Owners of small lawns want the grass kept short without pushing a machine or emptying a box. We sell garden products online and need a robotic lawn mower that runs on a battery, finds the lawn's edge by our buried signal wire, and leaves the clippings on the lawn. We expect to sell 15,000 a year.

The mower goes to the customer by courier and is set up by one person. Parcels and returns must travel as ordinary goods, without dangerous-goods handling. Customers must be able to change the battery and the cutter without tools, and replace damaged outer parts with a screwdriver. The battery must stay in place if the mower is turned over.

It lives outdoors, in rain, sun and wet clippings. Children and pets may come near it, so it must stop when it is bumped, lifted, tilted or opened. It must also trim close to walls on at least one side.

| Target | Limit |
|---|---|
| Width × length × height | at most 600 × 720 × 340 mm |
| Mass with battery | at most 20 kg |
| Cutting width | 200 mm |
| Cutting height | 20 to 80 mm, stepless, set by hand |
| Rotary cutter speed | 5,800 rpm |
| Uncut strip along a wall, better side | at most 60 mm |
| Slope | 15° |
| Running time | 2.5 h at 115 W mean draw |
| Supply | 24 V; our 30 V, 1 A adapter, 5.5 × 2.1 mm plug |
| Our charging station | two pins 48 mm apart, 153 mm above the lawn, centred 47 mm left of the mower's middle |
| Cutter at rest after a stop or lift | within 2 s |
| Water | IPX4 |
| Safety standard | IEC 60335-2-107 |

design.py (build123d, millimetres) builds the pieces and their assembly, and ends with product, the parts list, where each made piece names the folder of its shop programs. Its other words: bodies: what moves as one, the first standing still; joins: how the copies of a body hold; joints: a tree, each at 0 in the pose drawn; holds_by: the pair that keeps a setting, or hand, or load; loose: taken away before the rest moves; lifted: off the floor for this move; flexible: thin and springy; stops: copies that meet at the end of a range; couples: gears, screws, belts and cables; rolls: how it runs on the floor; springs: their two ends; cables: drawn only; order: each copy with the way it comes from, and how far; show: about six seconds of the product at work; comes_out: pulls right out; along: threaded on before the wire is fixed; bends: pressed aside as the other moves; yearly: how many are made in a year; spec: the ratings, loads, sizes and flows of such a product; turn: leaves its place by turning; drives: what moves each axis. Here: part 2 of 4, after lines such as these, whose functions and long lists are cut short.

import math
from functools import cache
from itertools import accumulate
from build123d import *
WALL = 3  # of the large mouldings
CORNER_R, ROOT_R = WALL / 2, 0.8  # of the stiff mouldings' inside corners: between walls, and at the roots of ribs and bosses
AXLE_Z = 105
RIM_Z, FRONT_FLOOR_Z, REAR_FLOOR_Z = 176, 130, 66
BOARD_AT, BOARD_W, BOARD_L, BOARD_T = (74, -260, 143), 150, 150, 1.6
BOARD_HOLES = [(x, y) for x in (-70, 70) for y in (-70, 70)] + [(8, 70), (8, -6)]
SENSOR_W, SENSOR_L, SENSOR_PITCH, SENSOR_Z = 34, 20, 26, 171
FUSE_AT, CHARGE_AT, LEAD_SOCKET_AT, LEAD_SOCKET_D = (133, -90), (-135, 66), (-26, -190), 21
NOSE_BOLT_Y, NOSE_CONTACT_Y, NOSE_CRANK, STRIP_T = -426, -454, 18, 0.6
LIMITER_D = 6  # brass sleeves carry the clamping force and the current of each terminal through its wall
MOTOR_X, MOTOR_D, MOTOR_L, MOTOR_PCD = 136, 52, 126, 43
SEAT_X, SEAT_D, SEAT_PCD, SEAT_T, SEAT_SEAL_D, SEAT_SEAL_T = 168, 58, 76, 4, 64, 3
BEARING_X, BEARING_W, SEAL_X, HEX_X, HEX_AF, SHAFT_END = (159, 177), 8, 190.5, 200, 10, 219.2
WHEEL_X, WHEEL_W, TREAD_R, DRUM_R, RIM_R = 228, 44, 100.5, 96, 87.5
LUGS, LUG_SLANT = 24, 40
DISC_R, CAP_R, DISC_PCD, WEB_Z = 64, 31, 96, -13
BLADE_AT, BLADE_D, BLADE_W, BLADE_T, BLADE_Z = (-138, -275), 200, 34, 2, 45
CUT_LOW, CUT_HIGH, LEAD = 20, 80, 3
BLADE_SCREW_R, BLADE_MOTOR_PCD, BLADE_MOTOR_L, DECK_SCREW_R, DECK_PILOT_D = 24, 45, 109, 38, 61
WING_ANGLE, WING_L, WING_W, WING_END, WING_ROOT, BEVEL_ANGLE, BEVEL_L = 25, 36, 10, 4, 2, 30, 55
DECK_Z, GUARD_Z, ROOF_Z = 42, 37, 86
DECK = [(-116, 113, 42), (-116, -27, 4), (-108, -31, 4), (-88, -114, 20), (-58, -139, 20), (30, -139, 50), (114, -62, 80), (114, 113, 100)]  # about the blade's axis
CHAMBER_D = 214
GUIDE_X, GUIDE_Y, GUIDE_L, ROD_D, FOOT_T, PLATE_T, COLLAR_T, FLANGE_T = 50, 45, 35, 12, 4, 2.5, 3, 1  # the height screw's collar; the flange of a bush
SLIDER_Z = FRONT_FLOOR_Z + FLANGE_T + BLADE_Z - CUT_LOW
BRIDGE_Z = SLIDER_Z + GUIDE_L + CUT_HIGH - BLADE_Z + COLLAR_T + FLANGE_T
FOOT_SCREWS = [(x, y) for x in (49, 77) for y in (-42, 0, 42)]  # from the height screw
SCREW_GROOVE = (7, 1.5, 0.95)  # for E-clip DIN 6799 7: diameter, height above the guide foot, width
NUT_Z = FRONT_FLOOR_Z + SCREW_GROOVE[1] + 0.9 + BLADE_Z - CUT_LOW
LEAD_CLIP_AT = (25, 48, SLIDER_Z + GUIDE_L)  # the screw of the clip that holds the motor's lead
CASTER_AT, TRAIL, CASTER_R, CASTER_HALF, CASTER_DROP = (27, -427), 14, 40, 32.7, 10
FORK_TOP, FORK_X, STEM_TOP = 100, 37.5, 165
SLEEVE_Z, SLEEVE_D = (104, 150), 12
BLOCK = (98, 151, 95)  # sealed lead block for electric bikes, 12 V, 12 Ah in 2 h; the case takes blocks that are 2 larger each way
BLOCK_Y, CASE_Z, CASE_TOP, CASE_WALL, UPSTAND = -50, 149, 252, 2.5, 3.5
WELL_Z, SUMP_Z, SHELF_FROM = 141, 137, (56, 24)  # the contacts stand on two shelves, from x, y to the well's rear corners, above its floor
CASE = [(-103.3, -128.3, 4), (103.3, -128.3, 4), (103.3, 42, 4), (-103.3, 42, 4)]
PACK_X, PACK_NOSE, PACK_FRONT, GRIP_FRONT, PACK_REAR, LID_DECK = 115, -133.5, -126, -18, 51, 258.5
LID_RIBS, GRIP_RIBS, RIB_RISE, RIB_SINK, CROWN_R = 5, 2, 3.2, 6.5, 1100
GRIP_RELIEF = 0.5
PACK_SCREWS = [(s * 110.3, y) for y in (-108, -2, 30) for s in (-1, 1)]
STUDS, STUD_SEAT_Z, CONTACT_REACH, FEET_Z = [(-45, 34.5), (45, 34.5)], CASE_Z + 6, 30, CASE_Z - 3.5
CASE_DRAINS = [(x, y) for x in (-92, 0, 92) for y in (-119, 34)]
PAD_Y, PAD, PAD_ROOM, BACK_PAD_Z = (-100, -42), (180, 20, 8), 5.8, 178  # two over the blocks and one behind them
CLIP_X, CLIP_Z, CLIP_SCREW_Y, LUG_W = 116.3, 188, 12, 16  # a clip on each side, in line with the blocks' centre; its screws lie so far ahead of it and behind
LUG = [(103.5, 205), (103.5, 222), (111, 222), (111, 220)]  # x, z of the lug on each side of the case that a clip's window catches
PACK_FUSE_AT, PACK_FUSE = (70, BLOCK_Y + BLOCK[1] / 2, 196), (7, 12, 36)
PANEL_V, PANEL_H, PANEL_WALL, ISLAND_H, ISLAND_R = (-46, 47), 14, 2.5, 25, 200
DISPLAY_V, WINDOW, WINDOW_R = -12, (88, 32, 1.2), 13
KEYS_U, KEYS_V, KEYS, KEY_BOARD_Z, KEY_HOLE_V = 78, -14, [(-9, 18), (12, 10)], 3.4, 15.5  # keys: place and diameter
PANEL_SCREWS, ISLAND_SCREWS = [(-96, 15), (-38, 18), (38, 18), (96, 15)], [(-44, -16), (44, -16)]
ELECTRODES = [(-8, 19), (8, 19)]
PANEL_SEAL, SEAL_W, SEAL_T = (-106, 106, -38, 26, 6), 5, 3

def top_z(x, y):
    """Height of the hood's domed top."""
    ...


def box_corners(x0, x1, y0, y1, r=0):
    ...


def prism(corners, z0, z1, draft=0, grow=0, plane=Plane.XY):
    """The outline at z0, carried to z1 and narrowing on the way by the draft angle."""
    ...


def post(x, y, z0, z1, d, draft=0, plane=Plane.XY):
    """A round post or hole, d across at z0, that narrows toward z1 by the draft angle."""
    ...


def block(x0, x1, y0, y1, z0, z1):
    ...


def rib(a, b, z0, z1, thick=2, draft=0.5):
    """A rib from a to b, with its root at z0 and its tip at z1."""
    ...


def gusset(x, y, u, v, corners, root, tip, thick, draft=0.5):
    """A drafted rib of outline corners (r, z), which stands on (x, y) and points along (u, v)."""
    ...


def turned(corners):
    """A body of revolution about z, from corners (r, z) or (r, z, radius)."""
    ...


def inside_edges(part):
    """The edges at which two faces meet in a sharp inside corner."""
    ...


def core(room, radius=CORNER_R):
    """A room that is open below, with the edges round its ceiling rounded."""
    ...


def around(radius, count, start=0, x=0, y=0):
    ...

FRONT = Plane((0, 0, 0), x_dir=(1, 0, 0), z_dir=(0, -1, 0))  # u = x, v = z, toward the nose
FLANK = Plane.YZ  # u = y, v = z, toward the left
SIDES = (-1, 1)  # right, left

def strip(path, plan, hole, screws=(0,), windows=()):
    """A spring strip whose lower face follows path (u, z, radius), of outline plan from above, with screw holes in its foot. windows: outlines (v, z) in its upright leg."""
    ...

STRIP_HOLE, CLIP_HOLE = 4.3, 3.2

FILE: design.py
NOSE_STRIP = [(-6, 0), (NOSE_BOLT_Y - NOSE_CONTACT_Y, 0, 3.6), (NOSE_BOLT_Y - NOSE_CONTACT_Y, 34)]
NOSE_NECK, NOSE_PADDLE, PADDLE_Z = 14, 38, 11  # a springy neck carries a paddle that spans its funnel, from this height up
NOSE_PLAN = [(-6, -7, 2), (22, -7, 8), (22, NOSE_CRANK - NOSE_NECK / 2, 1.5), (70, NOSE_CRANK - NOSE_NECK / 2), (70, NOSE_CRANK + NOSE_NECK / 2), (12, NOSE_CRANK + NOSE_NECK / 2, 8), (12, 7, 2), (-6, 7, 2)]  # cranked, to pass the caster's sleeve
PACK_STRIP = [(-6, 0), (7, 0, 3.6), (CONTACT_REACH - 7, CASE_Z - WELL_Z - 2.5, 3), (CONTACT_REACH + 6, CASE_Z - WELL_Z - 2.5)]  # drawn 0.3 into the pack's stud
PACK_PLAN = [(-6, -6, 2), (70, -6), (70, 6), (-6, 6, 2)]
CLIP_STRIP = [(-7, 0), (8, 0, 3.6), (8, 42, 3.6), (-16, 55)]
CLIP_TAB = 8.5  # half the width of its tab, which passes between the screws and reaches out past the pack's rim
CLIP_PLAN = [(-14, -CLIP_TAB, 3), (-7.5, -CLIP_TAB), (-7.5, -20, 2), (70, -20), (70, 20), (-7.5, 20, 2), (-7.5, CLIP_TAB), (-14, CLIP_TAB, 3)]
CLIP_WINDOW = box_corners(-LUG_W / 2 - 1.5, LUG_W / 2 + 1.5, 23, LUG[1][1] - CLIP_Z + 0.6, 1)


def make_nose_contact():
    """It stands free until a dock's pin presses it back."""
    reach, top = NOSE_STRIP[-1]
    with BuildPart() as contact:
        add(strip(NOSE_STRIP, NOSE_PLAN, STRIP_HOLE))
        add(prism(box_corners(NOSE_CRANK - NOSE_PADDLE / 2, NOSE_CRANK + NOSE_PADDLE / 2, PADDLE_Z, top, 3), reach - STRIP_T, reach, plane=FLANK))
    return contact.part


def make_pack_contact():
    return strip(PACK_STRIP, PACK_PLAN, STRIP_HOLE)


def make_pack_clip():
    """The top of its window lies square over a lug of the pack, and holds the pack with the mower on its back. With the hood open, a thumb presses its tab down and out."""
    with BuildPart() as clip:
        add(strip(CLIP_STRIP, CLIP_PLAN, CLIP_HOLE, [s * CLIP_SCREW_Y for s in SIDES], [CLIP_WINDOW]))
        add([block(-10, 5, s * CLIP_TAB, s * 21, 30, 60) for s in SIDES], mode=Mode.SUBTRACT)  # ways for a screwdriver
    return clip.part


# ================================================================ drive units and wheels: z runs outward along the axle
HOUSING_END, SEAT_FLOOR, SHOULDER_R = HEX_X - 2 - MOTOR_X, BEARING_X[0] - MOTOR_X, 12.8  # its end, and the shoulder of its bearings
BEARING_SEAT_R, SEAL_SEAT_R = 13.98, 14.97  # bored, for bearings 6001 and a seal 12 x 30 x 7
RING_GROOVE = (14.4, BEARING_X[1] + BEARING_W + 0.2 - MOTOR_X, 1.3)  # for snap ring SB 28: radius, z, width
HOUSING_BORE = [(15.5, HOUSING_END), (SEAL_SEAT_R, HOUSING_END - 0.5), (SEAL_SEAT_R, SEAL_X - MOTOR_X), (14.4, SEAL_X - MOTOR_X), (BEARING_SEAT_R, SEAL_X - MOTOR_X - 0.9), (BEARING_SEAT_R, SEAT_FLOOR)]  # from its mouth


def make_bearing_housing():
    seat, end = SEAT_X - MOTOR_X, HOUSING_END
    with BuildPart() as housing:
        add(turned([(15.1, 0), (27.4, 0), (28.3, 2), (28.6, seat - 11), (SEAT_D / 2 - 0.15, seat - 10), (SEAT_D / 2, seat, 1), (SEAT_PCD / 2 + 6, seat), (SEAT_PCD / 2 + 5.9, seat + SEAT_T),
                    (25.8, seat + SEAT_T), (25.3, 3, CORNER_R), (17.85, 3, CORNER_R), (17.1, end), (0, end), (0, 0)]))
        add([gusset(0, 0, u, v, [(16, 2), (27, 2), (27, seat + 2), (23.6, seat + 2), (19.4, end - 10), (16, end - 10)], 2, end, 3, 0.8) for u, v in around(1, 4)])
        fillet(inside_edges(housing.part), ROOT_R)
        add(turned([(0, 0), (15.1, 0), (15.05, 2.9), (14.7, 4), (14.4, SEAT_FLOOR - 4, CORNER_R), (SHOULDER_R + 0.05, SEAT_FLOOR - 2.5), (SHOULDER_R, SEAT_FLOOR), *HOUSING_BORE[::-1], (0, end)]), mode=Mode.SUBTRACT)
        r, z, width = RING_GROOVE
        add(post(0, 0, z, z + width, 2 * r), mode=Mode.SUBTRACT)
        add([hole for u, v in around(MOTOR_PCD / 2, 4, 45) for hole in (post(u, v, 0, 3, 4.4, 1), post(u, v, 3, 5, 7.1, -1))], mode=Mode.SUBTRACT)  # with room for the screws' heads
        add([post(u, v, seat + SEAT_T, seat, 4.7, 1) for u, v in around(SEAT_PCD / 2, 4, 45)], mode=Mode.SUBTRACT)
    return housing.part


def make_seat_gasket():
    with BuildPart() as gasket:
        with BuildSketch():
            Circle(SEAT_SEAL_D / 2)
            Circle(SEAT_D / 2, mode=Mode.SUBTRACT)
        extrude(amount=SEAT_SEAL_T)
    return gasket.part


SHAFT_L, SHAFT_COLLAR, SHAFT_HEX = (x - MOTOR_X for x in (SHAFT_END, BEARING_X[0], HEX_X))
SHAFT_R = 6.005  # 12 k6, for bearings 6001
SHAFT = [(5, SHAFT_L), (5.8, SHAFT_L - 0.8), (5.8, SHAFT_HEX), (SHAFT_R, SHAFT_HEX - 1.2), (SHAFT_R, SHAFT_COLLAR), (8, SHAFT_COLLAR), (8, SHAFT_COLLAR - 1), (9, SHAFT_COLLAR - 1), (9, 5.5), (8.5, 5)]  # outside, from the wheel's end
SHAFT_GROOVE = (11.5, BEARING_X[1] + BEARING_W - MOTOR_X, 1.1)  # for circlip DIN 471 12 x 1: diameter, z, width
SHAFT_SOCKET, SHAFT_TAP = (10.5, 20), (14, 18)  # the socket's pilot hole: diameter, end; M6: depth of thread and hole
SOCKET_HEX, MOTOR_SHAFT_L = (HEX_AF + 0.3, 18.5), 17.5  # across flats, end: the gear motor's hexagon floats in it, so that only torque passes


def make_wheel_shaft():
    (bore, floor), (thread, hole) = SHAFT_SOCKET, SHAFT_TAP
    with BuildPart() as shaft:
        add(turned([*SHAFT, (bore / 2 + 0.9, 5), (bore / 2, 5.9), (bore / 2, floor), (0, floor + 0.18 * bore), (0, SHAFT_L - hole - 0.9), (2.5, SHAFT_L - hole), (2.5, SHAFT_L - thread), (3, SHAFT_L - thread), (3, SHAFT_L)][::-1]))
        add(groove_ring(*SHAFT_GROOVE), mode=Mode.SUBTRACT)
        with BuildSketch(Plane.XY.offset(SHAFT_HEX)):
            Circle(8)
            RegularPolygon(HEX_AF / 2, 6, major_radius=False, mode=Mode.SUBTRACT)
        extrude(amount=SHAFT_L - SHAFT_HEX, mode=Mode.SUBTRACT)
        with BuildSketch():
            RegularPolygon(SOCKET_HEX[0] / 2, 6, major_radius=False)
        extrude(amount=SOCKET_HEX[1], mode=Mode.SUBTRACT)
    return shaft.part


TYRE_STEP = (RIM_R + 0.1, -3, 2)  # where the tyre's side wall ends on the rim


def make_wheel_rim():
    hub = HEX_X - WHEEL_X
    with BuildPart() as rim:
        add(turned([(0, hub), (8.8, hub), (9.2, WEB_Z - 3, CORNER_R), (68.2, WEB_Z - 3, 3), (68.4, -10.2, CORNER_R), (86, -3.6, CORNER_R), (88, -6, CORNER_R), (DRUM_R - 3, -6, CORNER_R), (DRUM_R - 2.4, -WHEEL_W), (DRUM_R + 0.4, -WHEEL_W), (DRUM_R - 0.2, -3),
                    TYRE_STEP, (RIM_R, 0), (RIM_R - 2.5, -0.4), (DISC_R + 1.6, -7.6), (DISC_R + 1.3, WEB_Z, 1.2), (9.2, WEB_Z, CORNER_R), (9, -9), (0, -9)]))
        spoke = [(8, hub + 1.5), (46, hub + 1.5), (DRUM_R - 1.5, 6 - WHEEL_W), (DRUM_R - 1.5, -4.5), (87, -3.5), (85, -2.5), (67, -9.5), (67, WEB_Z - 1), (8, WEB_Z - 1)]
        add([gusset(0, 0, u, v, spoke, 0, -WHEEL_W, 2.4) for u, v in around(1, 6, 30)])
        fillet(inside_edges(rim.part), ROOT_R)
        with BuildSketch(Plane.XY.offset(hub)):
            RegularPolygon(HEX_AF / 2 + 0.05, 6, major_radius=False)
        extrude(amount=-hub, mode=Mode.SUBTRACT)
        add([post(u, v, WEB_Z - 3, WEB_Z, 3.2) for u, v in around(DISC_PCD / 2, 3)], mode=Mode.SUBTRACT)
    return rim.part


def make_tyre():
    slant = 0.5 * WHEEL_W * math.tan(math.radians(LUG_SLANT))
    with BuildPart() as tyre:
        add(turned([(DRUM_R + 0.4, -WHEEL_W), (TREAD_R, -WHEEL_W), (TREAD_R + 0.4, -WHEEL_W / 2), (TREAD_R, 0), (RIM_R, 0), TYRE_STEP, (DRUM_R - 0.2, -3)]))
        lugs = []
        for k in range(2 * LUGS):  # two staggered rows
            (u, v), edge = around(1, 2 * LUGS, 270)[k], -WHEEL_W * (k % 2)
            middle = -WHEEL_W / 2 + (-0.5 if k % 2 else 0.5)
            way = 1 if k % 2 else -1
            corners = [(slant / 2 - 5.5, edge - way * 5), (slant / 2 + 8.5, edge - way * 5), (6 - slant / 2, middle), (-6 - slant / 2, middle)]
            lugs.append(prism(corners[::way], TREAD_R - 1.8, AXLE_Z + 0.3, 27, plane=Plane((0, 0, 0), x_dir=(-v, u, 0), z_dir=(u, v, 0))))
        envelope = turned([(TREAD_R - 2.5, -WHEEL_W), (AXLE_Z - 0.3, -WHEEL_W), (AXLE_Z, -WHEEL_W / 2), (AXLE_Z - 0.3, 0), (TREAD_R - 2.5, 0)])
        add([lug & envelope for lug in lugs])
    return tyre.part


def make_wheel_disc():
    with BuildPart() as disc:
        add(turned([(DISC_R - 2.2, WEB_Z), (DISC_R + 0.1, WEB_Z), (DISC_R, -8.4), (48, -2.9, 90), (CAP_R + 0.6, -0.6), (CAP_R + 0.4, -3), (27, -3), (27, -5.2), (CAP_R + 2.4, -5.2), (CAP_R + 2.6, -3.1),
                    (47.5, -5.1, 80), (DISC_R - 2.3, -10)]))
        for u, v in around(DISC_PCD / 2, 3):
            add(post(u, v, -4.6, WEB_Z, 6.4, 1))
            add(post(u, v, WEB_Z, -5.6, 2.3), mode=Mode.SUBTRACT)
    return disc.part


def make_wheel_cap():
    with BuildPart() as cap:
        add(turned([(0, 0.6), (12, 0.6, 140), (25.2, -1.4), (25.4, -10), (26.6, -10), (27.5, -6.2), (27.5, -5.25), (26.85, -5.25), (26.85, -3), (CAP_R, -3), (CAP_R - 0.1, -0.2), (12, 2.6, 130), (0, 2.6)]))
    return cap.part


# ================================================================ mowing deck: x and y from the blade's axis
def deck_plan(inset):
    """Its tight corners keep a radius on the inside."""
    return [(x, y, max(r, inset + 4)) for x, y, r in DECK]


def deck_form(inset):
    with BuildPart() as form:
        add(prism(deck_plan(inset), DECK_Z - inset, ROOF_Z - inset, 3, -inset + inset * math.tan(math.radians(3))))
        add(turned([(0, 30), (190, 30), (190, 44 - inset), (112 - inset / 2, 74 - inset, 60), (92 - inset / 3, ROOF_Z - inset, 30 - inset), (0, ROOF_Z - inset)]).rotate(Axis.Z, -90), mode=Mode.INTERSECT)
    return form.part


def make_deck():
    pilot = DECK_PILOT_D / 2 + 0.25
    with BuildPart() as chamber:  # the chamber's wall goes on round the front
        add(turned([(CHAMBER_D / 2, DECK_Z), (CHAMBER_D / 2 + 2.2, DECK_Z), (CHAMBER_D / 2 + 2.6, 74), (CHAMBER_D / 2 - 0.5, 76.5)]))
        add(prism([(-120, -72), (0, -200), (150, -150), (150, -52), (0, 0)], DECK_Z, ROOF_Z), mode=Mode.INTERSECT)
        fillet(chamber.edges().filter_by(GeomType.CIRCLE, reverse=True).sort_by(SortBy.LENGTH)[-4:], 1)
    with BuildPart() as deck:
        add(deck_form(0))
        add(core(deck_form(WALL)), mode=Mode.SUBTRACT)
        add([chamber.part, turned([(44, 66), (46, 66), (46.6, ROOF_Z - 1), (43.6, ROOF_Z - 1)])])  # the small ring keeps long grass off the coupling
        fillet(inside_edges(deck.part), 1.2)
        add([rib((45.5 * u, 45.5 * v), (88 * u, 88 * v), ROOF_Z - 2, ROOF_Z - 10) for u, v in around(1, 8, 22.5)])
        fillet(inside_edges(deck.part), ROOT_R)
        # the side guard reaches lower, where a foot could come near
        band = prism(DECK, DECK_Z, GUARD_Z, 1).cut(prism(deck_plan(WALL), DECK_Z, GUARD_Z, -1, -WALL))
        add(band & prism(box_corners(-130, -85, -24, 100), DECK_Z, GUARD_Z, 5))
        add(turned([(0, ROOF_Z - WALL), (pilot, ROOF_Z - WALL), (pilot, ROOF_Z - ROOT_R), (pilot + ROOT_R, ROOF_Z), (0, ROOF_Z)]), mode=Mode.SUBTRACT)
        add([post(u, v, ROOF_Z - WALL, ROOF_Z, 4.7) for u, v in around(DECK_SCREW_R, 4, 45)], mode=Mode.SUBTRACT)
    return deck.part


CARRIER_BORES = [(-GUIDE_Y, ROD_D), (0, 16), (GUIDE_Y, ROD_D)]  # reamed, for the rods and the nut: y, diameter


CUP, CUP_WALL, CUP_DRAFT, MOTOR_SLEEVE = box_corners(-37.6, 37.6, -37.6, 37.6, 12), 2.6, 0.75, (5.3, 8)  # the motor's duct at its mouth; the brass sleeves of its screws


def cup_windows():
    """At the foot of three walls, down to the floor: the fan's air and any rain leave here, above the deck."""
    outlet = prism([(-17, ROOF_Z), (17, ROOF_Z), (15, ROOF_Z + 26, 4), (-15, ROOF_Z + 26, 4)], 30, 45, plane=FRONT) & prism([(-45, ROOF_Z), (-32, ROOF_Z), (-33.6, ROOF_Z + 27), (-45, ROOF_Z + 27)], -20, 20, plane=FLANK)
    return [outlet.rotate(Axis.Z, angle) for angle in (0, 180, 270)]


def make_motor_carrier():
    low, top, floor, (clip_x, clip_y, clip_z) = SLIDER_Z, SLIDER_Z + GUIDE_L, ROOF_Z + WALL, LEAD_CLIP_AT
    with BuildPart() as duct:
        add(prism(CUP, top, floor, CUP_DRAFT, -CUP_WALL))
        fillet(duct.faces().sort_by(Axis.Z)[0].edges(), CUP_WALL / 2)
    with BuildPart() as carrier:
        add(prism(CUP, top, ROOF_Z, CUP_DRAFT))
        add(prism([(-40, -40, 14), (6, -40, 6), (GUIDE_X - 12, -GUIDE_Y - 12, 10), (GUIDE_X + 12.5, -GUIDE_Y - 12, 12), (GUIDE_X + 12.5, GUIDE_Y + 12, 12), (5, GUIDE_Y + 12, 6), (1, 40, 2), (-40, 40, 14)], top - WALL, top))
        add([post(GUIDE_X, s * GUIDE_Y, top, low, ROD_D + 6.8, 0.7) for s in SIDES] + [post(GUIDE_X, 0, top, NUT_Z + 3, 21.4, 0.5), post(clip_x, clip_y, top, top - 15, 9, 0.7)])
        add([rib((GUIDE_X, -GUIDE_Y), (GUIDE_X, GUIDE_Y), top, NUT_Z + 6, 2.6)] + [rib((0, 0), (GUIDE_X, s * GUIDE_Y), top, low + 2, 3.2) for s in SIDES])
        add(post(0, 0, ROOF_Z, ROOF_Z - WALL, DECK_PILOT_D, 1).cut(post(0, 0, ROOF_Z - WALL, ROOF_Z, DECK_PILOT_D - 4.4, 1)))  # centres the deck
        add(duct.part, mode=Mode.SUBTRACT)
        for u, v in around(1, 4, 45):  # bosses of the deck's screws
            add([post(DECK_SCREW_R * u, DECK_SCREW_R * v, floor, floor + 10, 8.8, 1), rib((DECK_SCREW_R * u, DECK_SCREW_R * v), (45.6 * u, 45.6 * v), floor, floor + 8.5, 2.4)])
        fillet(inside_edges(carrier.part), ROOT_R)
        add([post(0, 0, ROOF_Z, floor, 25.1), *cup_windows(), post(clip_x, clip_y, top, top - 12.5, 3.5, 0.5)], mode=Mode.SUBTRACT)
        add([post(u, v, ROOF_Z, floor + 7.8, 3.5, 0.6) for u, v in around(DECK_SCREW_R, 4, 45)], mode=Mode.SUBTRACT)
        add([post(u, v, ROOF_Z, floor, MOTOR_SLEEVE[1] - 0.1) for u, v in around(BLADE_MOTOR_PCD / 2, 4, 45)], mode=Mode.SUBTRACT)
        add([post(GUIDE_X, y, low, top, d) for y, d in CARRIER_BORES], mode=Mode.SUBTRACT)
    return carrier.part


ROD_L, SCREW_D, JOURNAL_R, KNOB_SEAT = BRIDGE_Z - FRONT_FLOOR_Z, 12, 3.88, (6.6, 18.6)  # the journals run free in their pressed-in bushes; the knob's seat, above the bridge's underside
KNOB_MOUTH_D, KNOB_GRIP_D = 2 * JOURNAL_R + 0.05, 2 * JOURNAL_R - 0.09  # the knob's bore leads the screw in, and grips its knurl
COLLAR_Z = ROD_L - FLANGE_T - COLLAR_T
HEIGHT_NUT = [(7.5, 15), (8.03, 14.2), (8.03, 3), (10, 3), (10, 0)]
SCREW_TOP = [(3.4, ROD_L + KNOB_SEAT[1]), (JOURNAL_R, ROD_L + KNOB_SEAT[1] - 0.8), (JOURNAL_R, COLLAR_Z + COLLAR_T), (10, COLLAR_Z + COLLAR_T), (10, COLLAR_Z),
             (5, COLLAR_Z), (5, COLLAR_Z - LEAD), (SCREW_D / 2, COLLAR_Z - LEAD - 1)]  # from each end to the thread
SCREW_FOOT = [(3.5, -5), (JOURNAL_R, -4.5), (JOURNAL_R, 3), (5, 3), (SCREW_D / 2, 4)]


def make_height_nut():  # feed thread 12 x 3; knurled
    with BuildPart() as nut:
        add(turned([(SCREW_D / 2, 0), *HEIGHT_NUT[::-1], (SCREW_D / 2, HEIGHT_NUT[0][1])]))
    return nut.part


def make_height_screw():
    """Feed thread 12 x 3, and a knurl under the knob. Its collar and its E-clip end the deck's travel. z from the guide foot's top."""
    with BuildPart() as screw:
        add(turned([(0, SCREW_FOOT[0][1]), *SCREW_FOOT, *SCREW_TOP[::-1], (0, SCREW_TOP[0][1])]))
        add(groove_ring(*SCREW_GROOVE), mode=Mode.SUBTRACT)
    return screw.part


def make_height_knob():
    flutes = [(r * math.cos(a), r * math.sin(a), 4.5) for k in range(12) for r, a in [(20 if k % 2 else 14, math.tau * k / 12)]]
    with BuildPart() as knob:
        add(prism(flutes, 0, 20, 2))
        fillet(knob.faces().sort_by(Axis.Z)[-1].edges(), 2)
        add(prism(flutes, 0, 17.5, 2, -2.4), mode=Mode.SUBTRACT)
        add([post(0, 0, 18, 0, 13.6, 1), *(rib((5 * u, 5 * v), (12.8 * u, 12.8 * v), 18, 4, 1.6) for u, v in around(1, 6))])
        add([post(0, 0, 0, 7.5, KNOB_MOUTH_D, 0.55), post(0, 0, 7.5, 12, KNOB_GRIP_D), post(0, 0, 12, 17.5, 6.4, 1)], mode=Mode.SUBTRACT)
    return knob.part


ROD_FIT, ROD_TAP, TOMMY = ROD_D - 0.14, (15, 19), (4, ROD_L / 2)  # ground diameter; M6: depth of thread and hole; a cross hole to hold it by: diameter, z


def make_guide_rod():
    thread, hole = ROD_TAP
    half = [(0, hole + 0.9), (2.5, hole), (2.5, thread), (3, thread), (3, 0), (ROD_D / 2 - 0.5, 0), (ROD_FIT / 2, 0.5)]
    with BuildPart() as rod:
        add(turned(half + [(r, ROD_L - z) for r, z in reversed(half)]))
        add(post(0, TOMMY[1], -ROD_D, ROD_D, TOMMY[0], plane=FRONT), mode=Mode.SUBTRACT)
    return rod.part


GUIDE_BRIDGE = box_corners(-11, 11, -GUIDE_Y - 10, GUIDE_Y + 10, 8)
GUIDE_FOOT = box_corners(-11, 88, -GUIDE_Y - 10, GUIDE_Y + 10, 8)
GUIDE_HOLES = [(0, 0, 10), (0, -GUIDE_Y, 6.6), (0, GUIDE_Y, 6.6)]  # x, y, diameter; the rods find their own pitch in the carrier before their screws are tightened
FOOT_HOLES = GUIDE_HOLES + [(x, y, 4.8) for x, y in FOOT_SCREWS]


def steel_plate(corners, holes, thick):
    with BuildPart() as plate:
        add(prism(corners, 0, thick))
        add([post(x, y, 0, thick, d) for x, y, d in holes], mode=Mode.SUBTRACT)
    return plate.part

def make_guide_foot():
    """It carries the mower's nose when the deck grounds: 20 N m at the tub's edge."""
    return steel_plate(GUIDE_FOOT, FOOT_HOLES, FOOT_T)


def make_guide_bridge():
    return steel_plate(GUIDE_BRIDGE, GUIDE_HOLES, PLATE_T)


# Coupling and hub: z from the blade's underside
SPIGOT_Z, DISC_Z, COUPLING_R = 10.5, (28.5, 31.5), 25
PILOT_D, PILOT_PLAY, PILOT_Z = 18, 0.06, SPIGOT_Z - 1.5  # the spigot centres the hub in a bore that is reamed so far down
WINDOW_W, DOG_X, DOG_T, DOG_PLAY = 15.4, 16.3, 3, 0.15  # two of the disc's four windows take the hooks, and two the dogs that drive the hub
SHAFT_END_D, SHAFT_FLAT = 8, 3  # the motor shaft's end, and its flat from the axis
TAB_Y, TAB_T, TAB_W, CATCH, CATCH_LEAN = 19, 2.2, 17, 2, 12  # the seats fall outward, so that a pull on the blade draws the hooks in deeper
RIM_TOP = DISC_Z[1] - 0.5
CUSHION, CUSHION_ROOM = (17, 3), 2.65  # an O-ring presses the hub down on its hooks


def coupling_holes(z0, z1):
    """The D-bore for the motor's shaft, and the four windows."""
    window = prism(box_corners(-WINDOW_W / 2, WINDOW_W / 2, TAB_Y - 5.4, TAB_Y, 0.6), z0, z1)
    return [post(0, 0, z0, z1, SHAFT_END_D + 0.04) & block(-5, SHAFT_FLAT + 0.02, -5, 5, z0, z1), *(window.rotate(Axis.Z, 90 * k) for k in range(4))]


def coupling_crown():
    """The top of the disc, which falls outward from the windows to the rim."""
    return prism(box_corners(-TAB_Y, TAB_Y, -TAB_Y, TAB_Y, TAB_Y - WINDOW_W / 2), DISC_Z[1], RIM_TOP, CATCH_LEAN - 90)


def make_blade_coupling():
    """Screwed against the shoulder of the motor's shaft, on its flat. Its disc takes the hub's hooks, and slings water off the shaft's seal."""
    with BuildPart() as coupling:
        add([post(0, 0, DISC_Z[0], RIM_TOP, 2 * COUPLING_R), coupling_crown(), post(0, 0, SPIGOT_Z, DISC_Z[0], PILOT_D - PILOT_PLAY)])
        add(coupling_holes(SPIGOT_Z, DISC_Z[1]), mode=Mode.SUBTRACT)
    return coupling.part


def tab_taper():
    return rib((0, -30), (0, 30), BLADE_T, 40, TAB_W, 3.2)


HOOK_ROOT = (TAB_Y - 0.1, DISC_Z[1] + 0.02)
HOOK_TIP = (TAB_Y + CATCH, DISC_Z[1] - CATCH * math.tan(math.radians(CATCH_LEAN)))
HUB_TOP, HUB_FLOOR, POCKET_D = DISC_Z[0] - CUSHION_ROOM, 4.5, PILOT_D - 0.8  # a pocket under the pilot takes the coupling's screw


def make_blade_hub():
    """Push the blade up and squeeze the two tabs, and it comes off. Blade and hub are balanced as one."""
    plate, (outside, hook), half = BLADE_T + 3, HOOK_ROOT, WINDOW_W / 2 - DOG_PLAY
    root = outside - 0.3
    dog = [(-half - 0.3, plate), (half + 0.3, plate), (half, hook), (half - 1, hook + 2), (1 - half, hook + 2), (-half, hook)]
    with BuildPart() as hub:
        add(prism(box_corners(-BLADE_SCREW_R - 7, BLADE_SCREW_R + 7, -root, root, 9), plate, BLADE_T, 0.6))
        add([post(0, 0, BLADE_T, 0, 11.9, 3), post(0, 0, plate, HUB_TOP, PILOT_D + 5.6, 0.7)])
        for side in SIDES:
            tab = [(root - TAB_T - 1.5, plate), (root, plate), HOOK_ROOT, HOOK_TIP, (HOOK_TIP[0], hook + 0.4), (outside - 0.6, hook + 5), (outside - TAB_T + 0.2, hook + 5), (root - TAB_T - 0.15, plate + 1.4, 1.5)]
            add(prism([(side * u, *rest) for u, *rest in tab][::side], -TAB_W, TAB_W, plane=FLANK) & tab_taper())
            add(prism(dog, 0, side * BLADE_SCREW_R, plane=FLANK) & rib((side * DOG_X, -10), (side * DOG_X, 10), plate, 40, DOG_T, 0.6))
            add([rib((side * DOG_X, 0), (side * BLADE_SCREW_R, 0), plate, 14.5, 2), post(side * BLADE_SCREW_R, 0, plate, 16, 8.6, 1)])
        fillet(inside_edges(hub.part).filter_by_position(Axis.Z, plate, HUB_TOP), ROOT_R)
        add([post(side * BLADE_SCREW_R, 0, BLADE_T, 14, 3.5, 0.6) for side in SIDES], mode=Mode.SUBTRACT)
        r, pocket = PILOT_D / 2, POCKET_D / 2
        dimple = [(0, HUB_FLOOR - 0.9), (2, HUB_FLOOR)]  # clears the drill's point
        add(turned([*dimple, (pocket - 0.05, HUB_FLOOR, CORNER_R), (pocket, PILOT_Z - 0.25), (r, PILOT_Z), (r, HUB_TOP - 0.5), (r + 0.5, HUB_TOP), (0, HUB_TOP)]), mode=Mode.SUBTRACT)
        add(turned([(0, 0), (3.5, 0), (3.45, 2, ROOT_R), (0, 2)]), mode=Mode.SUBTRACT)
    return hub.part


BLADE_TIP = math.sqrt((BLADE_D / 2) ** 2 - (BLADE_W / 2) ** 2)
BLADE_HOLES = [(0, 0, 12), (-BLADE_SCREW_R, 0, 4.5), (BLADE_SCREW_R, 0, 4.5)]


def make_blade():
    """It turns anticlockwise seen from above. Each end has a ground leading edge and a wing that lifts the clippings."""
    bevel, bend = BLADE_T / math.tan(math.radians(BEVEL_ANGLE)), math.radians(WING_ANGLE)
    with BuildPart() as blade:
        add(block(-BLADE_TIP, BLADE_TIP, -BLADE_W / 2, BLADE_W / 2, 0, BLADE_T))
        add([post(x, y, 0, BLADE_T, d) for x, y, d in BLADE_HOLES], mode=Mode.SUBTRACT)
        for side in SIDES:
            end = Plane((0, 0, 0), x_dir=(0, side, 0), z_dir=(side, 0, 0))
            add(prism([(BLADE_W / 2, 0), (BLADE_W / 2, BLADE_T), (BLADE_W / 2 - bevel, BLADE_T)], BLADE_TIP - BEVEL_L, BLADE_TIP, plane=end), mode=Mode.SUBTRACT)
            along, up = Vector(-math.cos(bend), math.sin(bend)), Vector(math.sin(bend), math.cos(bend))
            knee = Vector(-BLADE_W / 2 - WING_ROOT - 3 * BLADE_T * math.tan(bend / 2), 0)
            inner = Vector(-BLADE_W / 2 - WING_ROOT - 2 * BLADE_T * math.tan(bend / 2), BLADE_T)
            tip = knee + along * WING_W
            wing = [(-BLADE_W / 2, 0), (-BLADE_W / 2, BLADE_T), (inner.X, inner.Y, 2 * BLADE_T), tuple(tip + up * BLADE_T)[:2], tuple(tip)[:2], (knee.X, knee.Y, 3 * BLADE_T)]
            add(prism(wing, BLADE_TIP - WING_END - WING_L, BLADE_TIP - WING_END, plane=end))
    return blade.part


# ================================================================ caster: x and y from its stem
FORK_ARCH = [(-FORK_X, CASTER_R), (0.2 - FORK_X, 29), (-33.4, 29), (-32.6, 85, 14), (32.6, 85, 14), (33.4, 29), (FORK_X - 0.2, 29), (FORK_X, CASTER_R), (FORK_X - 1, 89, 18), (1 - FORK_X, 89, 18)]
FORK_CHEEK = [(-17, CASTER_R), (TRAIL - 6, 29, 12), (TRAIL + 9, 29, 6), (TRAIL + 12, CASTER_R), (15, 90), (-15, 90)]


def make_caster_fork():
    with BuildPart() as fork:
        add(prism(FORK_ARCH, -40, 20, plane=FRONT))
        add(prism(FORK_CHEEK, -40, 40, plane=FLANK), mode=Mode.INTERSECT)
        add(post(0, 0, 88, FORK_TOP, 18, 1))
        add(prism([(-25, 87), (25, 87), (8, FORK_TOP - 1), (-8, FORK_TOP - 1)], -2, 2, plane=FRONT) & rib((-30, 0), (30, 0), 87, FORK_TOP, 3))
        add([post(0, 0, FORK_TOP, 90, 10.08, 0.6), post(0, 0, 85, 90, 9.87), post(TRAIL, CASTER_R, -40, 40, 8.1, plane=FLANK)], mode=Mode.SUBTRACT)
    return fork.part


STEM_R, STEM_GROOVE = 4.98, (9.6, SLEEVE_Z[1] + 1 + CASTER_DROP, 1.1)  # the groove of circlip DIN 471 10 x 1: diameter, z, width
STEM_JOURNAL_R = 4.92  # the stem drops through its pressed-in bushes by its own weight
STEM = [(0, 86), (4.4, 86), (STEM_R, 87), (STEM_R, FORK_TOP), (8, FORK_TOP), (8, SLEEVE_Z[0] - 1), (STEM_JOURNAL_R, SLEEVE_Z[0] - 1), (STEM_JOURNAL_R, STEM_TOP - 0.5), (4.5, STEM_TOP),
        (3.05, STEM_TOP), (3.05, STEM_TOP - 3), (0, STEM_TOP - 3)]


def groove_ring(d, z, width):
    return turned(box_corners(d / 2, d / 2 + 2, z, z + width))


def make_caster_stem():  # knurled where it sits in the fork
    with BuildPart() as stem:
        add(turned(STEM))
        add(groove_ring(*STEM_GROOVE), mode=Mode.SUBTRACT)
    return stem.part


def make_caster_wheel_shell():
    """Half of the caster's barrel wheel; two are welded face to face."""
    with BuildPart() as shell:
        add(turned([(CASTER_R - 3, 0), (CASTER_R, 0), (CASTER_R - 1.2, 30.5, 15), (7.2, 30.5), (7, CASTER_HALF), (4.15, CASTER_HALF), (4.15, 24), (4.4, 23.6), (4.7, 0), (7, 0), (7.3, 27.5), (CASTER_R - 4.1, 27.5, 12)]))
        add([gusset(0, 0, u, v, [(6, 3), (CASTER_R - 1.5, 3), (CASTER_R - 2.5, 29, 13.5), (6, 29)], 30, 2, 2) for u, v in around(1, 6)])
        for side in SIDES:  # two quarters of the seam have a tongue, and two its rebate
            add(turned(box_corners(CASTER_R - 3, CASTER_R - 1.7, -1.5, 0)) & block(side * 0.5, side * 50, side * 0.5, side * 50, -2, 1))
            add(turned(box_corners(CASTER_R - 3.5, CASTER_R - 1.55, 0, 1.7)) & block(0, -side * 50, 0, side * 50, -1, 2), mode=Mode.SUBTRACT)
    return shell.part


# ================================================================ battery pack
def make_pack_case():
    """Its wall goes on up inside the lid, so that rain in the joint runs off outward."""
    with BuildPart() as case:
        add([prism(CASE, CASE_TOP, CASE_Z, 1, 1.8), prism(CASE, CASE_TOP, CASE_TOP + UPSTAND, 3, 1.6)])
        add(prism(box_corners(-PACK_X, PACK_X, PACK_NOSE, PACK_REAR, 3), CASE_TOP - CASE_WALL, CASE_TOP))
        for side in SIDES:
            lug = [(side * x, z) for x, z in LUG][::-side]
            add([prism(lug, v - BLOCK_Y - 1.2, v - BLOCK_Y + 1.2, plane=FRONT) for v in (1.2 - LUG_W / 2, 0, LUG_W / 2 - 1.2)])
            add(block(side * LUG[1][0], side * LUG[2][0], BLOCK_Y - LUG_W / 2, BLOCK_Y + LUG_W / 2, LUG[3][1], LUG[2][1]))
        add(prism(CASE, CASE_TOP + UPSTAND, CASE_Z + CASE_WALL, 1, 1.86 - CASE_WALL), mode=Mode.SUBTRACT)
        rear = BLOCK_Y + BLOCK[1] / 2 + PAD_ROOM - 0.25
        add([rib((x, rear), (x, CASE[2][1] - 1), CASE_Z + 1, BACK_PAD_Z + PAD[1] / 2 + 2, 2.2) for x in (-84, -28, 28, 84)])
        add([post(x, y, CASE_TOP - CASE_WALL, CASE_TOP, 3.8) for x, y in PACK_SCREWS] + [post(x, y, CASE_Z, CASE_Z + CASE_WALL, 5) for x, y in CASE_DRAINS], mode=Mode.SUBTRACT)
        add(post(0, BLOCK_Y, CASE_Z, FEET_Z, 6.4, 2))  # stub of the sprue
        for side, (x, y) in zip(SIDES, STUDS):
            feet = [((side * 34, y - 9), (side * 66, y - 9)), ((side * 35, y - 9.5), (side * 35, y + 6)), ((side * 34, -120), (side * 66, -120))]  # they keep the live stud off a bench
            add([*(rib(a, b, CASE_Z, FEET_Z) for a, b in feet), post(x, y, CASE_Z + CASE_WALL, STUD_SEAT_Z, 11, 3)])
            add(post(x, y, CASE_Z, STUD_SEAT_Z, LIMITER_D - 0.1), mode=Mode.SUBTRACT)
    return case.part


def ribbed(front, rear, count, inset, low):
    """Round ribs that run across and follow the hood's crown, from low up, inset from their skin."""
    axis_z = top_z(0, (front + rear) / 2) - CROWN_R
    ys = [front + (rear - front) * k / count for k in range(count + 1)]
    at = lambda y, rise=0: Vector(0, y, top_z(0, y) - RIB_SINK + rise - inset)
    arcs = [Edge.make_three_point_arc(at(a), at((a + b) / 2, RIB_RISE), at(b)) for a, b in zip(ys, ys[1:])]
    corners = [at(rear), Vector(0, rear, low - 20), Vector(0, front, low - 20), at(front)]
    section = Face(Wire(arcs + [Edge.make_line(a, b) for a, b in zip(corners, corners[1:])]))
    section = section.fillet_2d(CORNER_R + inset, section.vertices().sort_by(Axis.Y)[2:-2])
    crown = Axis((0, 0, axis_z), (0, 1, 0))
    return Solid.revolve(section.rotate(crown, -8), 16, crown) & prism(box_corners(-PACK_X, PACK_X, front + 0.05, rear - 0.05, 3 + inset), low, 300, 1, -inset)


def make_pack_lid():
    plan = box_corners(-PACK_X, PACK_X, PACK_NOSE, PACK_REAR, 3)
    with BuildPart() as fittings:
        add([rib((-PACK_X, y), (PACK_X, y), 300, CASE_Z + CASE_WALL + BLOCK[2] + PAD_ROOM, 2.2) for y in PAD_Y])
        add([block(s * 99, s * PACK_X, PACK_FRONT, GRIP_FRONT, CASE_TOP, LID_DECK - 1) for s in SIDES], mode=Mode.SUBTRACT)  # room for the case's upstand
        add([post(x, y, 300, CASE_TOP, 8.4, 0.5) for x, y in PACK_SCREWS[:2]])
        add(ribbed(PACK_FRONT, GRIP_FRONT - 0.5, LID_RIBS, 1, CASE_TOP), mode=Mode.INTERSECT)
    with BuildPart() as lid:
        add([ribbed(PACK_FRONT, GRIP_FRONT - 0.5, LID_RIBS, 0, CASE_TOP), prism(plan, CASE_TOP, LID_DECK, grow=5)])
        fillet(inside_edges(lid.part), CASE_WALL / 2)
        add(prism(plan, CASE_TOP, 300, 1, 0.05), mode=Mode.INTERSECT)
        add([core(ribbed(PACK_FRONT, GRIP_FRONT - 0.5, LID_RIBS, CASE_WALL, CASE_TOP)),
             core(prism(box_corners(-PACK_X, PACK_X, PACK_NOSE, PACK_REAR, 5), CASE_TOP, LID_DECK - CASE_WALL, 1, -CASE_WALL - 0.1))], mode=Mode.SUBTRACT)
        add([fittings.part, *(post(x, y, CASE_TOP, LID_DECK - 1, 8) for x, y in PACK_SCREWS[2:])])
        fillet(inside_edges(lid.part), ROOT_R)
        add([post(x, y, CASE_TOP, top_z(x, y) - RIB_SINK - CASE_WALL, 3, 0.55) for x, y in PACK_SCREWS[:2]], mode=Mode.SUBTRACT)
        add([post(x, y, CASE_TOP, LID_DECK, 3.8) for x, y in PACK_SCREWS[2:]], mode=Mode.SUBTRACT)
    return lid.part


def finger_notch(grow=0):
    return prism(box_corners(-42, 42, GRIP_FRONT - 20, GRIP_FRONT + 15, 14), 300, LID_DECK - 1, 3.5, grow + 0.7)


def make_pack_grip():
    with BuildPart() as fittings:
        add([post(x, y, 300, LID_DECK, 8.4, 0.5) for x, y in PACK_SCREWS[2:]] + [rib((-PACK_X, 16.5), (PACK_X, 16.5), 300, LID_DECK + 4, 2.2)])
        add(ribbed(GRIP_FRONT, PACK_REAR, GRIP_RIBS, 1, LID_DECK), mode=Mode.INTERSECT)
    with BuildPart() as grip:
        add(ribbed(GRIP_FRONT, PACK_REAR, GRIP_RIBS, 0, LID_DECK))
        add(core(ribbed(GRIP_FRONT, PACK_REAR, GRIP_RIBS, CASE_WALL, LID_DECK)), mode=Mode.SUBTRACT)
        add(fittings.part)
        fillet(inside_edges(grip.part), ROOT_R)
        add([post(x, y, LID_DECK, top_z(x, y) - RIB_SINK + 0.4, 2.9, 0.5) for x, y in PACK_SCREWS[2:]], mode=Mode.SUBTRACT)
        add(finger_notch(), mode=Mode.SUBTRACT)
        relief = [(GRIP_FRONT, LID_DECK), (GRIP_FRONT + 1, LID_DECK), (GRIP_FRONT, LID_DECK + GRIP_RELIEF)]  # clears the lid's rounded corner
        add(prism(relief, -PACK_X, PACK_X, plane=FLANK), mode=Mode.SUBTRACT)
    return grip.part


def make_pack_pad():
    with BuildPart() as pad:
        with BuildSketch():
            RectangleRounded(*PAD[:2], 2)
        extrude(amount=PAD[2])
    return pad.part


# ================================================================ control panel: z square to its sloping seat
def key_places():
    """The two pairs of keys; the large ones, GO and STOP, are next to the display."""
    return [Location((side * KEYS_U, KEYS_V, 0), (0, 0, 90 - 90 * side)) for side in SIDES]


def display_screws():
    return [(u, DISPLAY_V + v) for u in (-37.5, 37.5) for v in (-15.5, 15.5)]  # LCD module 1602


def island_arch(inset):
    """The round that arches the display's island from side to side."""
    return post(0, ISLAND_H - ISLAND_R, -80, 80, 2 * (ISLAND_R - inset), plane=FRONT)


def window_plan(grow=0):
    return prism(box_corners(-WINDOW[0] / 2, WINDOW[0] / 2, DISPLAY_V - WINDOW[1] / 2, DISPLAY_V + WINDOW[1] / 2, WINDOW_R), PANEL_H, ISLAND_H + 1, grow=grow)


def make_control_panel():
    under = PANEL_H - PANEL_WALL
    island = box_corners(-53, 53, DISPLAY_V - 25, DISPLAY_V + 25, 18)
    with BuildPart() as panel:
        add(prism(box_corners(-PACK_X, PACK_X, *PANEL_V, 5), 0, PANEL_H, 2))
        fillet(panel.faces().sort_by(Axis.Z)[-1].edges(), 3)
        add(prism(island, PANEL_H, ISLAND_H + 1, 28) & island_arch(0))
        fillet(panel.faces().sort_by(Axis.Z)[-1].edges(), 2)
        add([prism(box_corners(-PACK_X, PACK_X, *PANEL_V, 5), 0, under, 2, -PANEL_WALL), prism(island, under, ISLAND_H, 28, -1.5) & island_arch(PANEL_WALL)], mode=Mode.SUBTRACT)
        fillet(inside_edges(panel.part), PANEL_WALL / 2)
        add(prism(box_corners(*PANEL_SEAL), under, 1.9, 1, 1).cut(prism(box_corners(*PANEL_SEAL), 1.9, under, 1, -0.65)))  # presses the gasket
        add([post(u, v, under, 0, 7.4, 1) for u, v in PANEL_SCREWS] + [post(u, v, ISLAND_H, 0, 6.5, 0.6) & island_arch(1.8) for u, v in ISLAND_SCREWS])
        add([post(u, v, ISLAND_H, under - 0.1, 5, 1) & island_arch(1.8) for u, v in display_screws()] + [post(u, v, under, 7.5, 8, 1) for u, v in ELECTRODES])
        add([post(side * KEYS_U, KEYS_V + s * KEY_HOLE_V, under, KEY_BOARD_Z + BOARD_T, 5, 1) for side in SIDES for s in SIDES])
        fillet(inside_edges(panel.part), ROOT_R)
        add([post(u, v, 0, under, 2.9, 0.6) for u, v in PANEL_SCREWS] + [post(u, v, 0, PANEL_H + 2, 2.4, 0.6) for u, v in ISLAND_SCREWS], mode=Mode.SUBTRACT)
        add([post(u, v, under - 1, under + 6.5, 1.85, 0.6) for u, v in display_screws()] + [post(u, v, 7.5, PANEL_H, 3.9) for u, v in ELECTRODES], mode=Mode.SUBTRACT)
        for side in SIDES:
            add([post(side * (KEYS_U + u), KEYS_V, under, PANEL_H, d + 0.8) for u, d in KEYS], mode=Mode.SUBTRACT)
            add([post(side * KEYS_U, KEYS_V + s * KEY_HOLE_V, KEY_BOARD_Z, under, 1.85, 0.6) for s in SIDES], mode=Mode.SUBTRACT)
        add(window_plan(0.4).cut(island_arch(WINDOW[2])), mode=Mode.SUBTRACT)
        with BuildSketch(Plane.XY.offset(ISLAND_H)):
            with Locations((0, DISPLAY_V)):
                RectangleRounded(68, 18, 2)
        extrude(amount=PANEL_H - ISLAND_H, mode=Mode.SUBTRACT)
    return panel.part


def make_display_window():
    with BuildPart() as window:
        add(window_plan())
        add(island_arch(0), mode=Mode.INTERSECT)
        add(island_arch(WINDOW[2]), mode=Mode.SUBTRACT)
    return window.part


def make_panel_gasket():
    with BuildPart() as gasket:
        add(prism(box_corners(*PANEL_SEAL), 0, SEAL_T, grow=SEAL_W / 2))
        add(prism(box_corners(*PANEL_SEAL), 0, SEAL_T, grow=-SEAL_W / 2), mode=Mode.SUBTRACT)
    return gasket.part


def make_keypad():
    """Its rim is squeezed between key board and panel, where its bead seals."""
    mat, squeeze, high = box_corners(-21.5, 21.5, -12.4, 12.4, 3), 0.4, PANEL_H - PANEL_WALL - KEY_BOARD_Z - BOARD_T
    with BuildPart() as keypad:
        add(prism(mat, -squeeze, high, 1))
        add(prism(mat, -squeeze, high - 1.2, 1, -1.5), mode=Mode.SUBTRACT)
        add(prism(mat, high, high + squeeze, 10, -0.3).cut(prism(mat, high + squeeze, high, 10, -1.45)))
        for u, d in KEYS:
            add(turned([(0, high), (d / 2, high), (d / 2 - 0.3, high + 6, 2), (0, high + 6)]).translate((u, 0, 0)))
    return keypad.part


ELECTRODE = [(0, -14), (1.4, -14), (2, -13), (2, 0), (3.4, 0), (3.4, 0.9), (3.1, 1.35), (2.6, 1.5), (0, 1.5)]


def make_rain_electrode():  # knurled where it sits in the panel; its tail takes a 4 mm bullet socket
    with BuildPart() as pin:
        add(turned(ELECTRODE))
    return pin.part


# ================================================================ circuit boards
def circuit_board(w, h, holes, d):
    with BuildPart() as board:
        with BuildSketch():
            RectangleRounded(w, h, 2)
            with Locations(*holes):
                Circle(d / 2, mode=Mode.SUBTRACT)
        extrude(amount=BOARD_T)
    return board.part


SENSOR_HOLES = [(side * SENSOR_PITCH / 2, 0) for side in SIDES]
KEY_BOARD, KEY_HOLES = (44, 38), [(0, side * KEY_HOLE_V) for side in SIDES]


def make_main_board():
    return circuit_board(BOARD_W, BOARD_L, BOARD_HOLES, 3.2)


def make_sensor_board():
    return circuit_board(SENSOR_W, SENSOR_L, SENSOR_HOLES, 3.2)


def make_key_board():
    return circuit_board(*KEY_BOARD, KEY_HOLES, 2.7)


def make_stop_key_board():
    return circuit_board(*KEY_BOARD, KEY_HOLES, 2.7)


# ================================================================ bought parts
def tapping_screw(d, length):
    head, high = {2.2: (4.2, 1.8), 2.9: (5.5, 2.4), 3.5: (6.6, 2.9), 4.2: (8, 3.5)}[d]
    with BuildPart() as screw:
        add(turned([(0, -length), (0.1 * d, -length), (d / 2, 0.8 * d - length), (d / 2, 0), (head / 2, 0), (head / 2, 0.55 * high), (head / 3, high), (0, high)]))
        add([block(-0.45 * d, 0.45 * d, -0.1 * d, 0.1 * d, high / 2, high), block(-0.1 * d, 0.1 * d, -0.45 * d, 0.45 * d, high / 2, high)], mode=Mode.SUBTRACT)
    return screw.part


def socket_screw(d, length, head=None):
    """A button head screw ISO 7380 or a cap screw ISO 4762 (head "cap")."""
    across, high = {"cap": (1.5 * d + 1, d), None: {4: (7.6, 2.2), 5: (9.5, 2.75), 6: (10.5, 3.3)}[d]}[head]
    crown = {"cap": [(across / 2, 0), (across / 2, high)], None: [(across / 2, 0), (across / 2, 0.25 * high), (0.42 * d, high)]}[head]
    with BuildPart() as screw:
        add(turned([(0, -length), (0.38 * d, -length), (d / 2, 0.12 * d - length), (d / 2, 0), *crown, (0, high)]))
        with BuildSketch(Plane.XY.offset(high)):
            RegularPolygon(d * {"cap": 0.375, None: 0.31}[head], 6, major_radius=False)
        extrude(amount=-0.4 * d, mode=Mode.SUBTRACT)
    return screw.part


def pan_screw():
    """A pan head screw ISO 7045, M6 x 12, with a cross recess."""
    with BuildPart() as screw:
        add(turned([(0, -12), (2.3, -12), (3, -11.3), (3, 0), (6, 0), (6, 2), (4, 4.6), (0, 4.6)]))
        add([block(-3.4, 3.4, -0.7, 0.7, 1.6, 4.6), block(-0.7, 0.7, -3.4, 3.4, 1.6, 4.6)], mode=Mode.SUBTRACT)
    return screw.part


def ring(bore, outside, high):
    with BuildPart() as part:
        with BuildSketch():
            Circle(outside / 2)
            Circle(bore / 2, mode=Mode.SUBTRACT)
        extrude(amount=high)
    return part.part


def hex_nut(d, across, high):
    with BuildPart() as nut:
        with BuildSketch():
            RegularPolygon(across / 2, 6, major_radius=False)
            Circle(d / 2, mode=Mode.SUBTRACT)
        extrude(amount=high)
    return nut.part


def lock_nut():
    with BuildPart() as nut:
        add([hex_nut(4, 7, 3.2), turned([(2, 3.2), (3.3, 3.2), (3.3, 4.4), (2.8, 5), (2, 5)])])
    return nut.part


def outer_ring():
    with BuildPart() as race:
        add(ring(17.2, 28, 8))
        chamfer(race.edges().filter_by(GeomType.CIRCLE).sort_by(SortBy.RADIUS)[-2:], 0.3)
    return race.part


def flanged_bush(bore, length, flange):
    outside = bore / 2 + 1.04  # oversize, for a press fit in H7
    with BuildPart() as bush:
        add(turned([(bore / 2 + 0.02, 1 - length), (bore / 2 + 0.7, 1 - length), (outside, 1.8 - length), (outside, 0), (flange / 2, 0), (flange / 2, 1), (bore / 2 + 0.02, 1)]))
    return bush.part


def circlip(groove, lug=3.3):
    with BuildPart() as clip:
        with BuildSketch():
            with Locations((0, 0.36)):
                Circle(groove / 2 + 1.44)
            with Locations((-3.35, -0.3 * groove), (3.35, -0.3 * groove)):
                Rectangle(3.4, groove / 2 + lug, align=(Align.CENTER, Align.MAX))
            Circle(groove / 2 + lug, mode=Mode.INTERSECT)
            Circle(groove / 2, mode=Mode.SUBTRACT)
            Rectangle(3.3, groove, align=(Align.CENTER, Align.MAX), mode=Mode.SUBTRACT)
        extrude(amount=1)
    return clip.part


def e_clip(groove, outside, thick):
    with BuildPart() as clip:
        with BuildSketch():
            Circle(outside / 2)
            Circle(groove / 2, mode=Mode.SUBTRACT)
            Rectangle(outside, 0.82 * groove, align=(Align.MIN, Align.CENTER), mode=Mode.SUBTRACT)
        extrude(amount=thick)
    return clip.part


def grooved_pin(d, grip, groove, width):
    """A clevis pin with a groove for an E-clip, grip under its head."""
    r, end = d / 2 - 0.03, -grip - width - 2
    with BuildPart() as pin:
        add(turned([(0, end), (r - 0.6, end), (r, end + 0.6), (r, -grip - width), (groove / 2, -grip - width), (groove / 2, -grip), (r, -grip), (r, 0), (0.8 * d, 0), (0.8 * d, 1.5), (0.8 * d - 0.5, 2), (0, 2)]))
    return pin.part


def shaft_seal():
    with BuildPart() as seal:
        add(turned([(13, 0), (15, 0), (15, 7), (6, 7), (6, 6.2), (7, 5), (7, 3), (6, 1.8), (6, 1), (8.6, 1), (8.6, 5), (13, 5)]))
    return seal.part


def gear_motor_shaft():
    """The gearbox holds it by its planet carrier."""
    with BuildPart() as shaft:
        add(turned([(0, -12), (10, -12), (10, -8), (6, -8), (6, 3.5), (5.77, 3.5), (5.77, MOTOR_SHAFT_L - 0.9), (4.9, MOTOR_SHAFT_L), (0, MOTOR_SHAFT_L)]))
        with BuildSketch(Plane.XY.offset(3.5)):
            Circle(8)
            RegularPolygon(HEX_AF / 2, 6, major_radius=False, mode=Mode.SUBTRACT)
        extrude(amount=MOTOR_SHAFT_L, mode=Mode.SUBTRACT)
    return shaft.part


BLADE_SHOULDER, BLADE_SHAFT_L = ROOF_Z + WALL - BLADE_Z - DISC_Z[1], ROOF_Z + WALL - BLADE_Z - SPIGOT_Z - 0.5  # from the motor's face


def blade_motor_shaft():
    """Its end is stepped down, with a flat and a tapped hole."""
    r, end = SHAFT_END_D / 2, BLADE_SHAFT_L
    with BuildPart() as shaft:
        add(turned([(0, -12), (5, -12), (5, BLADE_SHOULDER), (r, BLADE_SHOULDER), (r, end - 0.5), (r - 0.5, end), (2, end), (2, end - 13), (0, end - 13)]))
        add(block(SHAFT_FLAT, 6, -6, 6, BLADE_SHOULDER, end), mode=Mode.SUBTRACT)
    return shaft.part


def snap_ring():
    with BuildPart() as clip:
        with BuildSketch():
            Circle(RING_GROOVE[0])
            Circle(RING_GROOVE[0] - 2, mode=Mode.SUBTRACT)
            Rectangle(6, 20, align=(Align.CENTER, Align.MAX), mode=Mode.SUBTRACT)
        extrude(amount=1.2)
    return clip.part


def gear_motor():
    """Gearbox, motor can and encoder cap; the face is at z = 0."""
    r = MOTOR_D / 2
    with BuildPart() as motor:
        add(turned([(0, -MOTOR_L), (18, -MOTOR_L), (18, 12 - MOTOR_L), (r - 0.5, 12 - MOTOR_L, 2), (r - 0.5, -46), (r, -46), (r, 0), (15, 0), (15, 2.5), (6.03, 2.5), (6.03, -7.97), (10.1, -7.97), (10.1, -12.03), (0, -12.03)]))
        add([post(u, v, -9, 0, 4) for u, v in around(MOTOR_PCD / 2, 4, 45)], mode=Mode.SUBTRACT)
    return motor.part


def blade_motor():
    """A closed can; the fan under its cowl draws air in at the top, and blows it down along the can. The face is at z = 0."""
    top, skirt = -BLADE_MOTOR_L, 27 - BLADE_MOTOR_L
    with BuildPart() as motor:
        add(turned([(0, top), (34, top, 4), (34, skirt), (33.2, skirt), (33.2, skirt - 10), (31.5, skirt - 10), (31.5, 0), (12.5, 0), (12.5, 2.5), (5.03, 2.5), (5.03, -12), (0, -12)]))
        add([post(u, v, -8, 0, 5) for u, v in around(BLADE_MOTOR_PCD / 2, 4, 45)], mode=Mode.SUBTRACT)
        add([post(u, v, top, top + 4, 7) for u, v in around(22, 12) + around(12, 6)], mode=Mode.SUBTRACT)  # the cowl's grille
    return motor.part


def battery_block():
    w, l, h = BLOCK
    with BuildPart() as battery:
        add(prism(box_corners(-w / 2, w / 2, -l / 2, l / 2, 3), 0, h))
        for x in (-30, 30):  # tabs, 6.3 wide
            add([block(x - 3.15, x + 3.15, l / 2 - 10, l / 2 - 9.2, h, h + 5), block(x - 3.15, x + 3.15, l / 2 - 20, l / 2 - 9.2, h + 4.2, h + 5)])
    return battery.part


def display_module():
    with BuildPart() as module:
        add([block(-40, 40, -18, 18, -1.6, 0), block(-34.5, 34.5, -12.15, 12.15, 0, 7.6), block(-33, 8, -3, 16, -10.5, -1.6)])
        add([post(u, v - DISPLAY_V, -1.6, 0, 2.5) for u, v in display_screws()], mode=Mode.SUBTRACT)
    return module.part


def fuse_holder():
    with BuildPart() as holder:
        add([prism(box_corners(-9, 9, -15, 15, 4), 0, 14), turned([(0, -9), (6, -9), (8, -4), (8, -3), (7, -3), (7, 0), (0, 0)])])
        add(block(-2.6, 2.6, -9.6, 9.6, 3, 14), mode=Mode.SUBTRACT)
    return holder.part


def blade_fuse():
    with BuildPart() as fuse:
        add([block(-2.55, 2.55, -9.55, 9.55, 0, 17), block(-2.55, 2.55, -10, 10, 17, 18.5)])
    return fuse.part


def charge_socket():
    with BuildPart() as socket:
        add(turned([(0, -18), (3, -18), (3, -14), (6, -14), (6, 0), (6.9, 0), (6.9, 2), (3.15, 2), (3.15, -8), (1, -8), (1, 1), (0, 1)]))
    return socket.part


def fuse_cap():
    with BuildPart() as cap:
        add(prism(box_corners(-10.5, 10.5, -16.5, 16.5, 5.5), 0, 16))
        add(prism(box_corners(-9, 9, -15, 15, 4), 0, 14.5), mode=Mode.SUBTRACT)
    return cap.part


def socket_cap():
    with BuildPart() as cap:
        add(turned([(1.6, -4), (3.15, -4), (3.15, 0), (7.5, 0), (7.5, 3, 1), (0, 3), (0, 0), (1.6, 0)]))
    return cap.part


LEAD_PLUG_Z, LEAD_PLUG_L, LEAD_SOCKET_L = 5, 46, 16  # from the cover's top


def lead_socket():
    r = LEAD_SOCKET_D / 2
    with BuildPart() as socket:
        add(turned([(0, -LEAD_SOCKET_L), (8, -LEAD_SOCKET_L), (8, -12), (r, -12), (r, 0), (14, 0), (14, 3), (r, 3), (r, 14), (8, 14), (8, 6), (0, 6)]))
    return socket.part


def lead_plug():
    r = LEAD_SOCKET_D / 2
    with BuildPart() as plug:
        add(turned([(0, 1.2), (7.9, 1.2), (7.9, 9), (r, 9), (r, 0), (13.5, 0), (13.5, 16), (10.5, 17), (10.5, 36), (6, LEAD_PLUG_L), (0, LEAD_PLUG_L)]))
    return plug.part


P_CLIP_D, P_CLIP_W, P_CLIP_T, P_CLIP_BEND, P_CLIP_HOLE, P_CLIP_SCREW, P_CLIP_END = 6, 10, 1.2, 1, 4.4, 11, 16  # the last two from the lead's axis
P_CLIP_LEGS = 2 * P_CLIP_T + 0.2


def p_clip():
    """Drawn shut; the lead runs along y."""
    r, b = P_CLIP_D / 2 + P_CLIP_T / 2, P_CLIP_BEND + P_CLIP_T / 2  # to the middle of the band: the loop, the upper leg's bend
    lead_z, leg_z = r + P_CLIP_T / 2, P_CLIP_LEGS - P_CLIP_T / 2
    fall = math.asin((lead_z - leg_z - b) / (r + b))
    bend_x, angle = (r + b) * math.cos(fall), math.degrees(fall)
    with BuildPart() as band:
        with BuildLine(Plane.XZ) as path:
            Line((P_CLIP_END, P_CLIP_T / 2), (0, P_CLIP_T / 2))
            CenterArc((0, lead_z), r, -90, -270 - angle)
            CenterArc((bend_x, leg_z + b), b, 180 - angle, 90 + angle)
            Line((bend_x, leg_z), (P_CLIP_END, leg_z))
        with BuildSketch(Plane(origin=(P_CLIP_END, 0, P_CLIP_T / 2), x_dir=(0, 1, 0), z_dir=(-1, 0, 0))):
            Rectangle(P_CLIP_W, P_CLIP_T)
        sweep(path=path.line)
        with Locations((P_CLIP_SCREW, 0)):
            Cylinder(P_CLIP_HOLE / 2, 10, mode=Mode.SUBTRACT)
        fillet(band.edges().filter_by(Axis.Z).group_by(Axis.X)[-1], 0.4 * P_CLIP_W)
    return band.part


def pack_fuse():
    w, l, h = PACK_FUSE
    with BuildPart() as fuse:
        add(prism(box_corners(-w / 2, w / 2, 0, l, 1.5), 0, h))
    return fuse.part
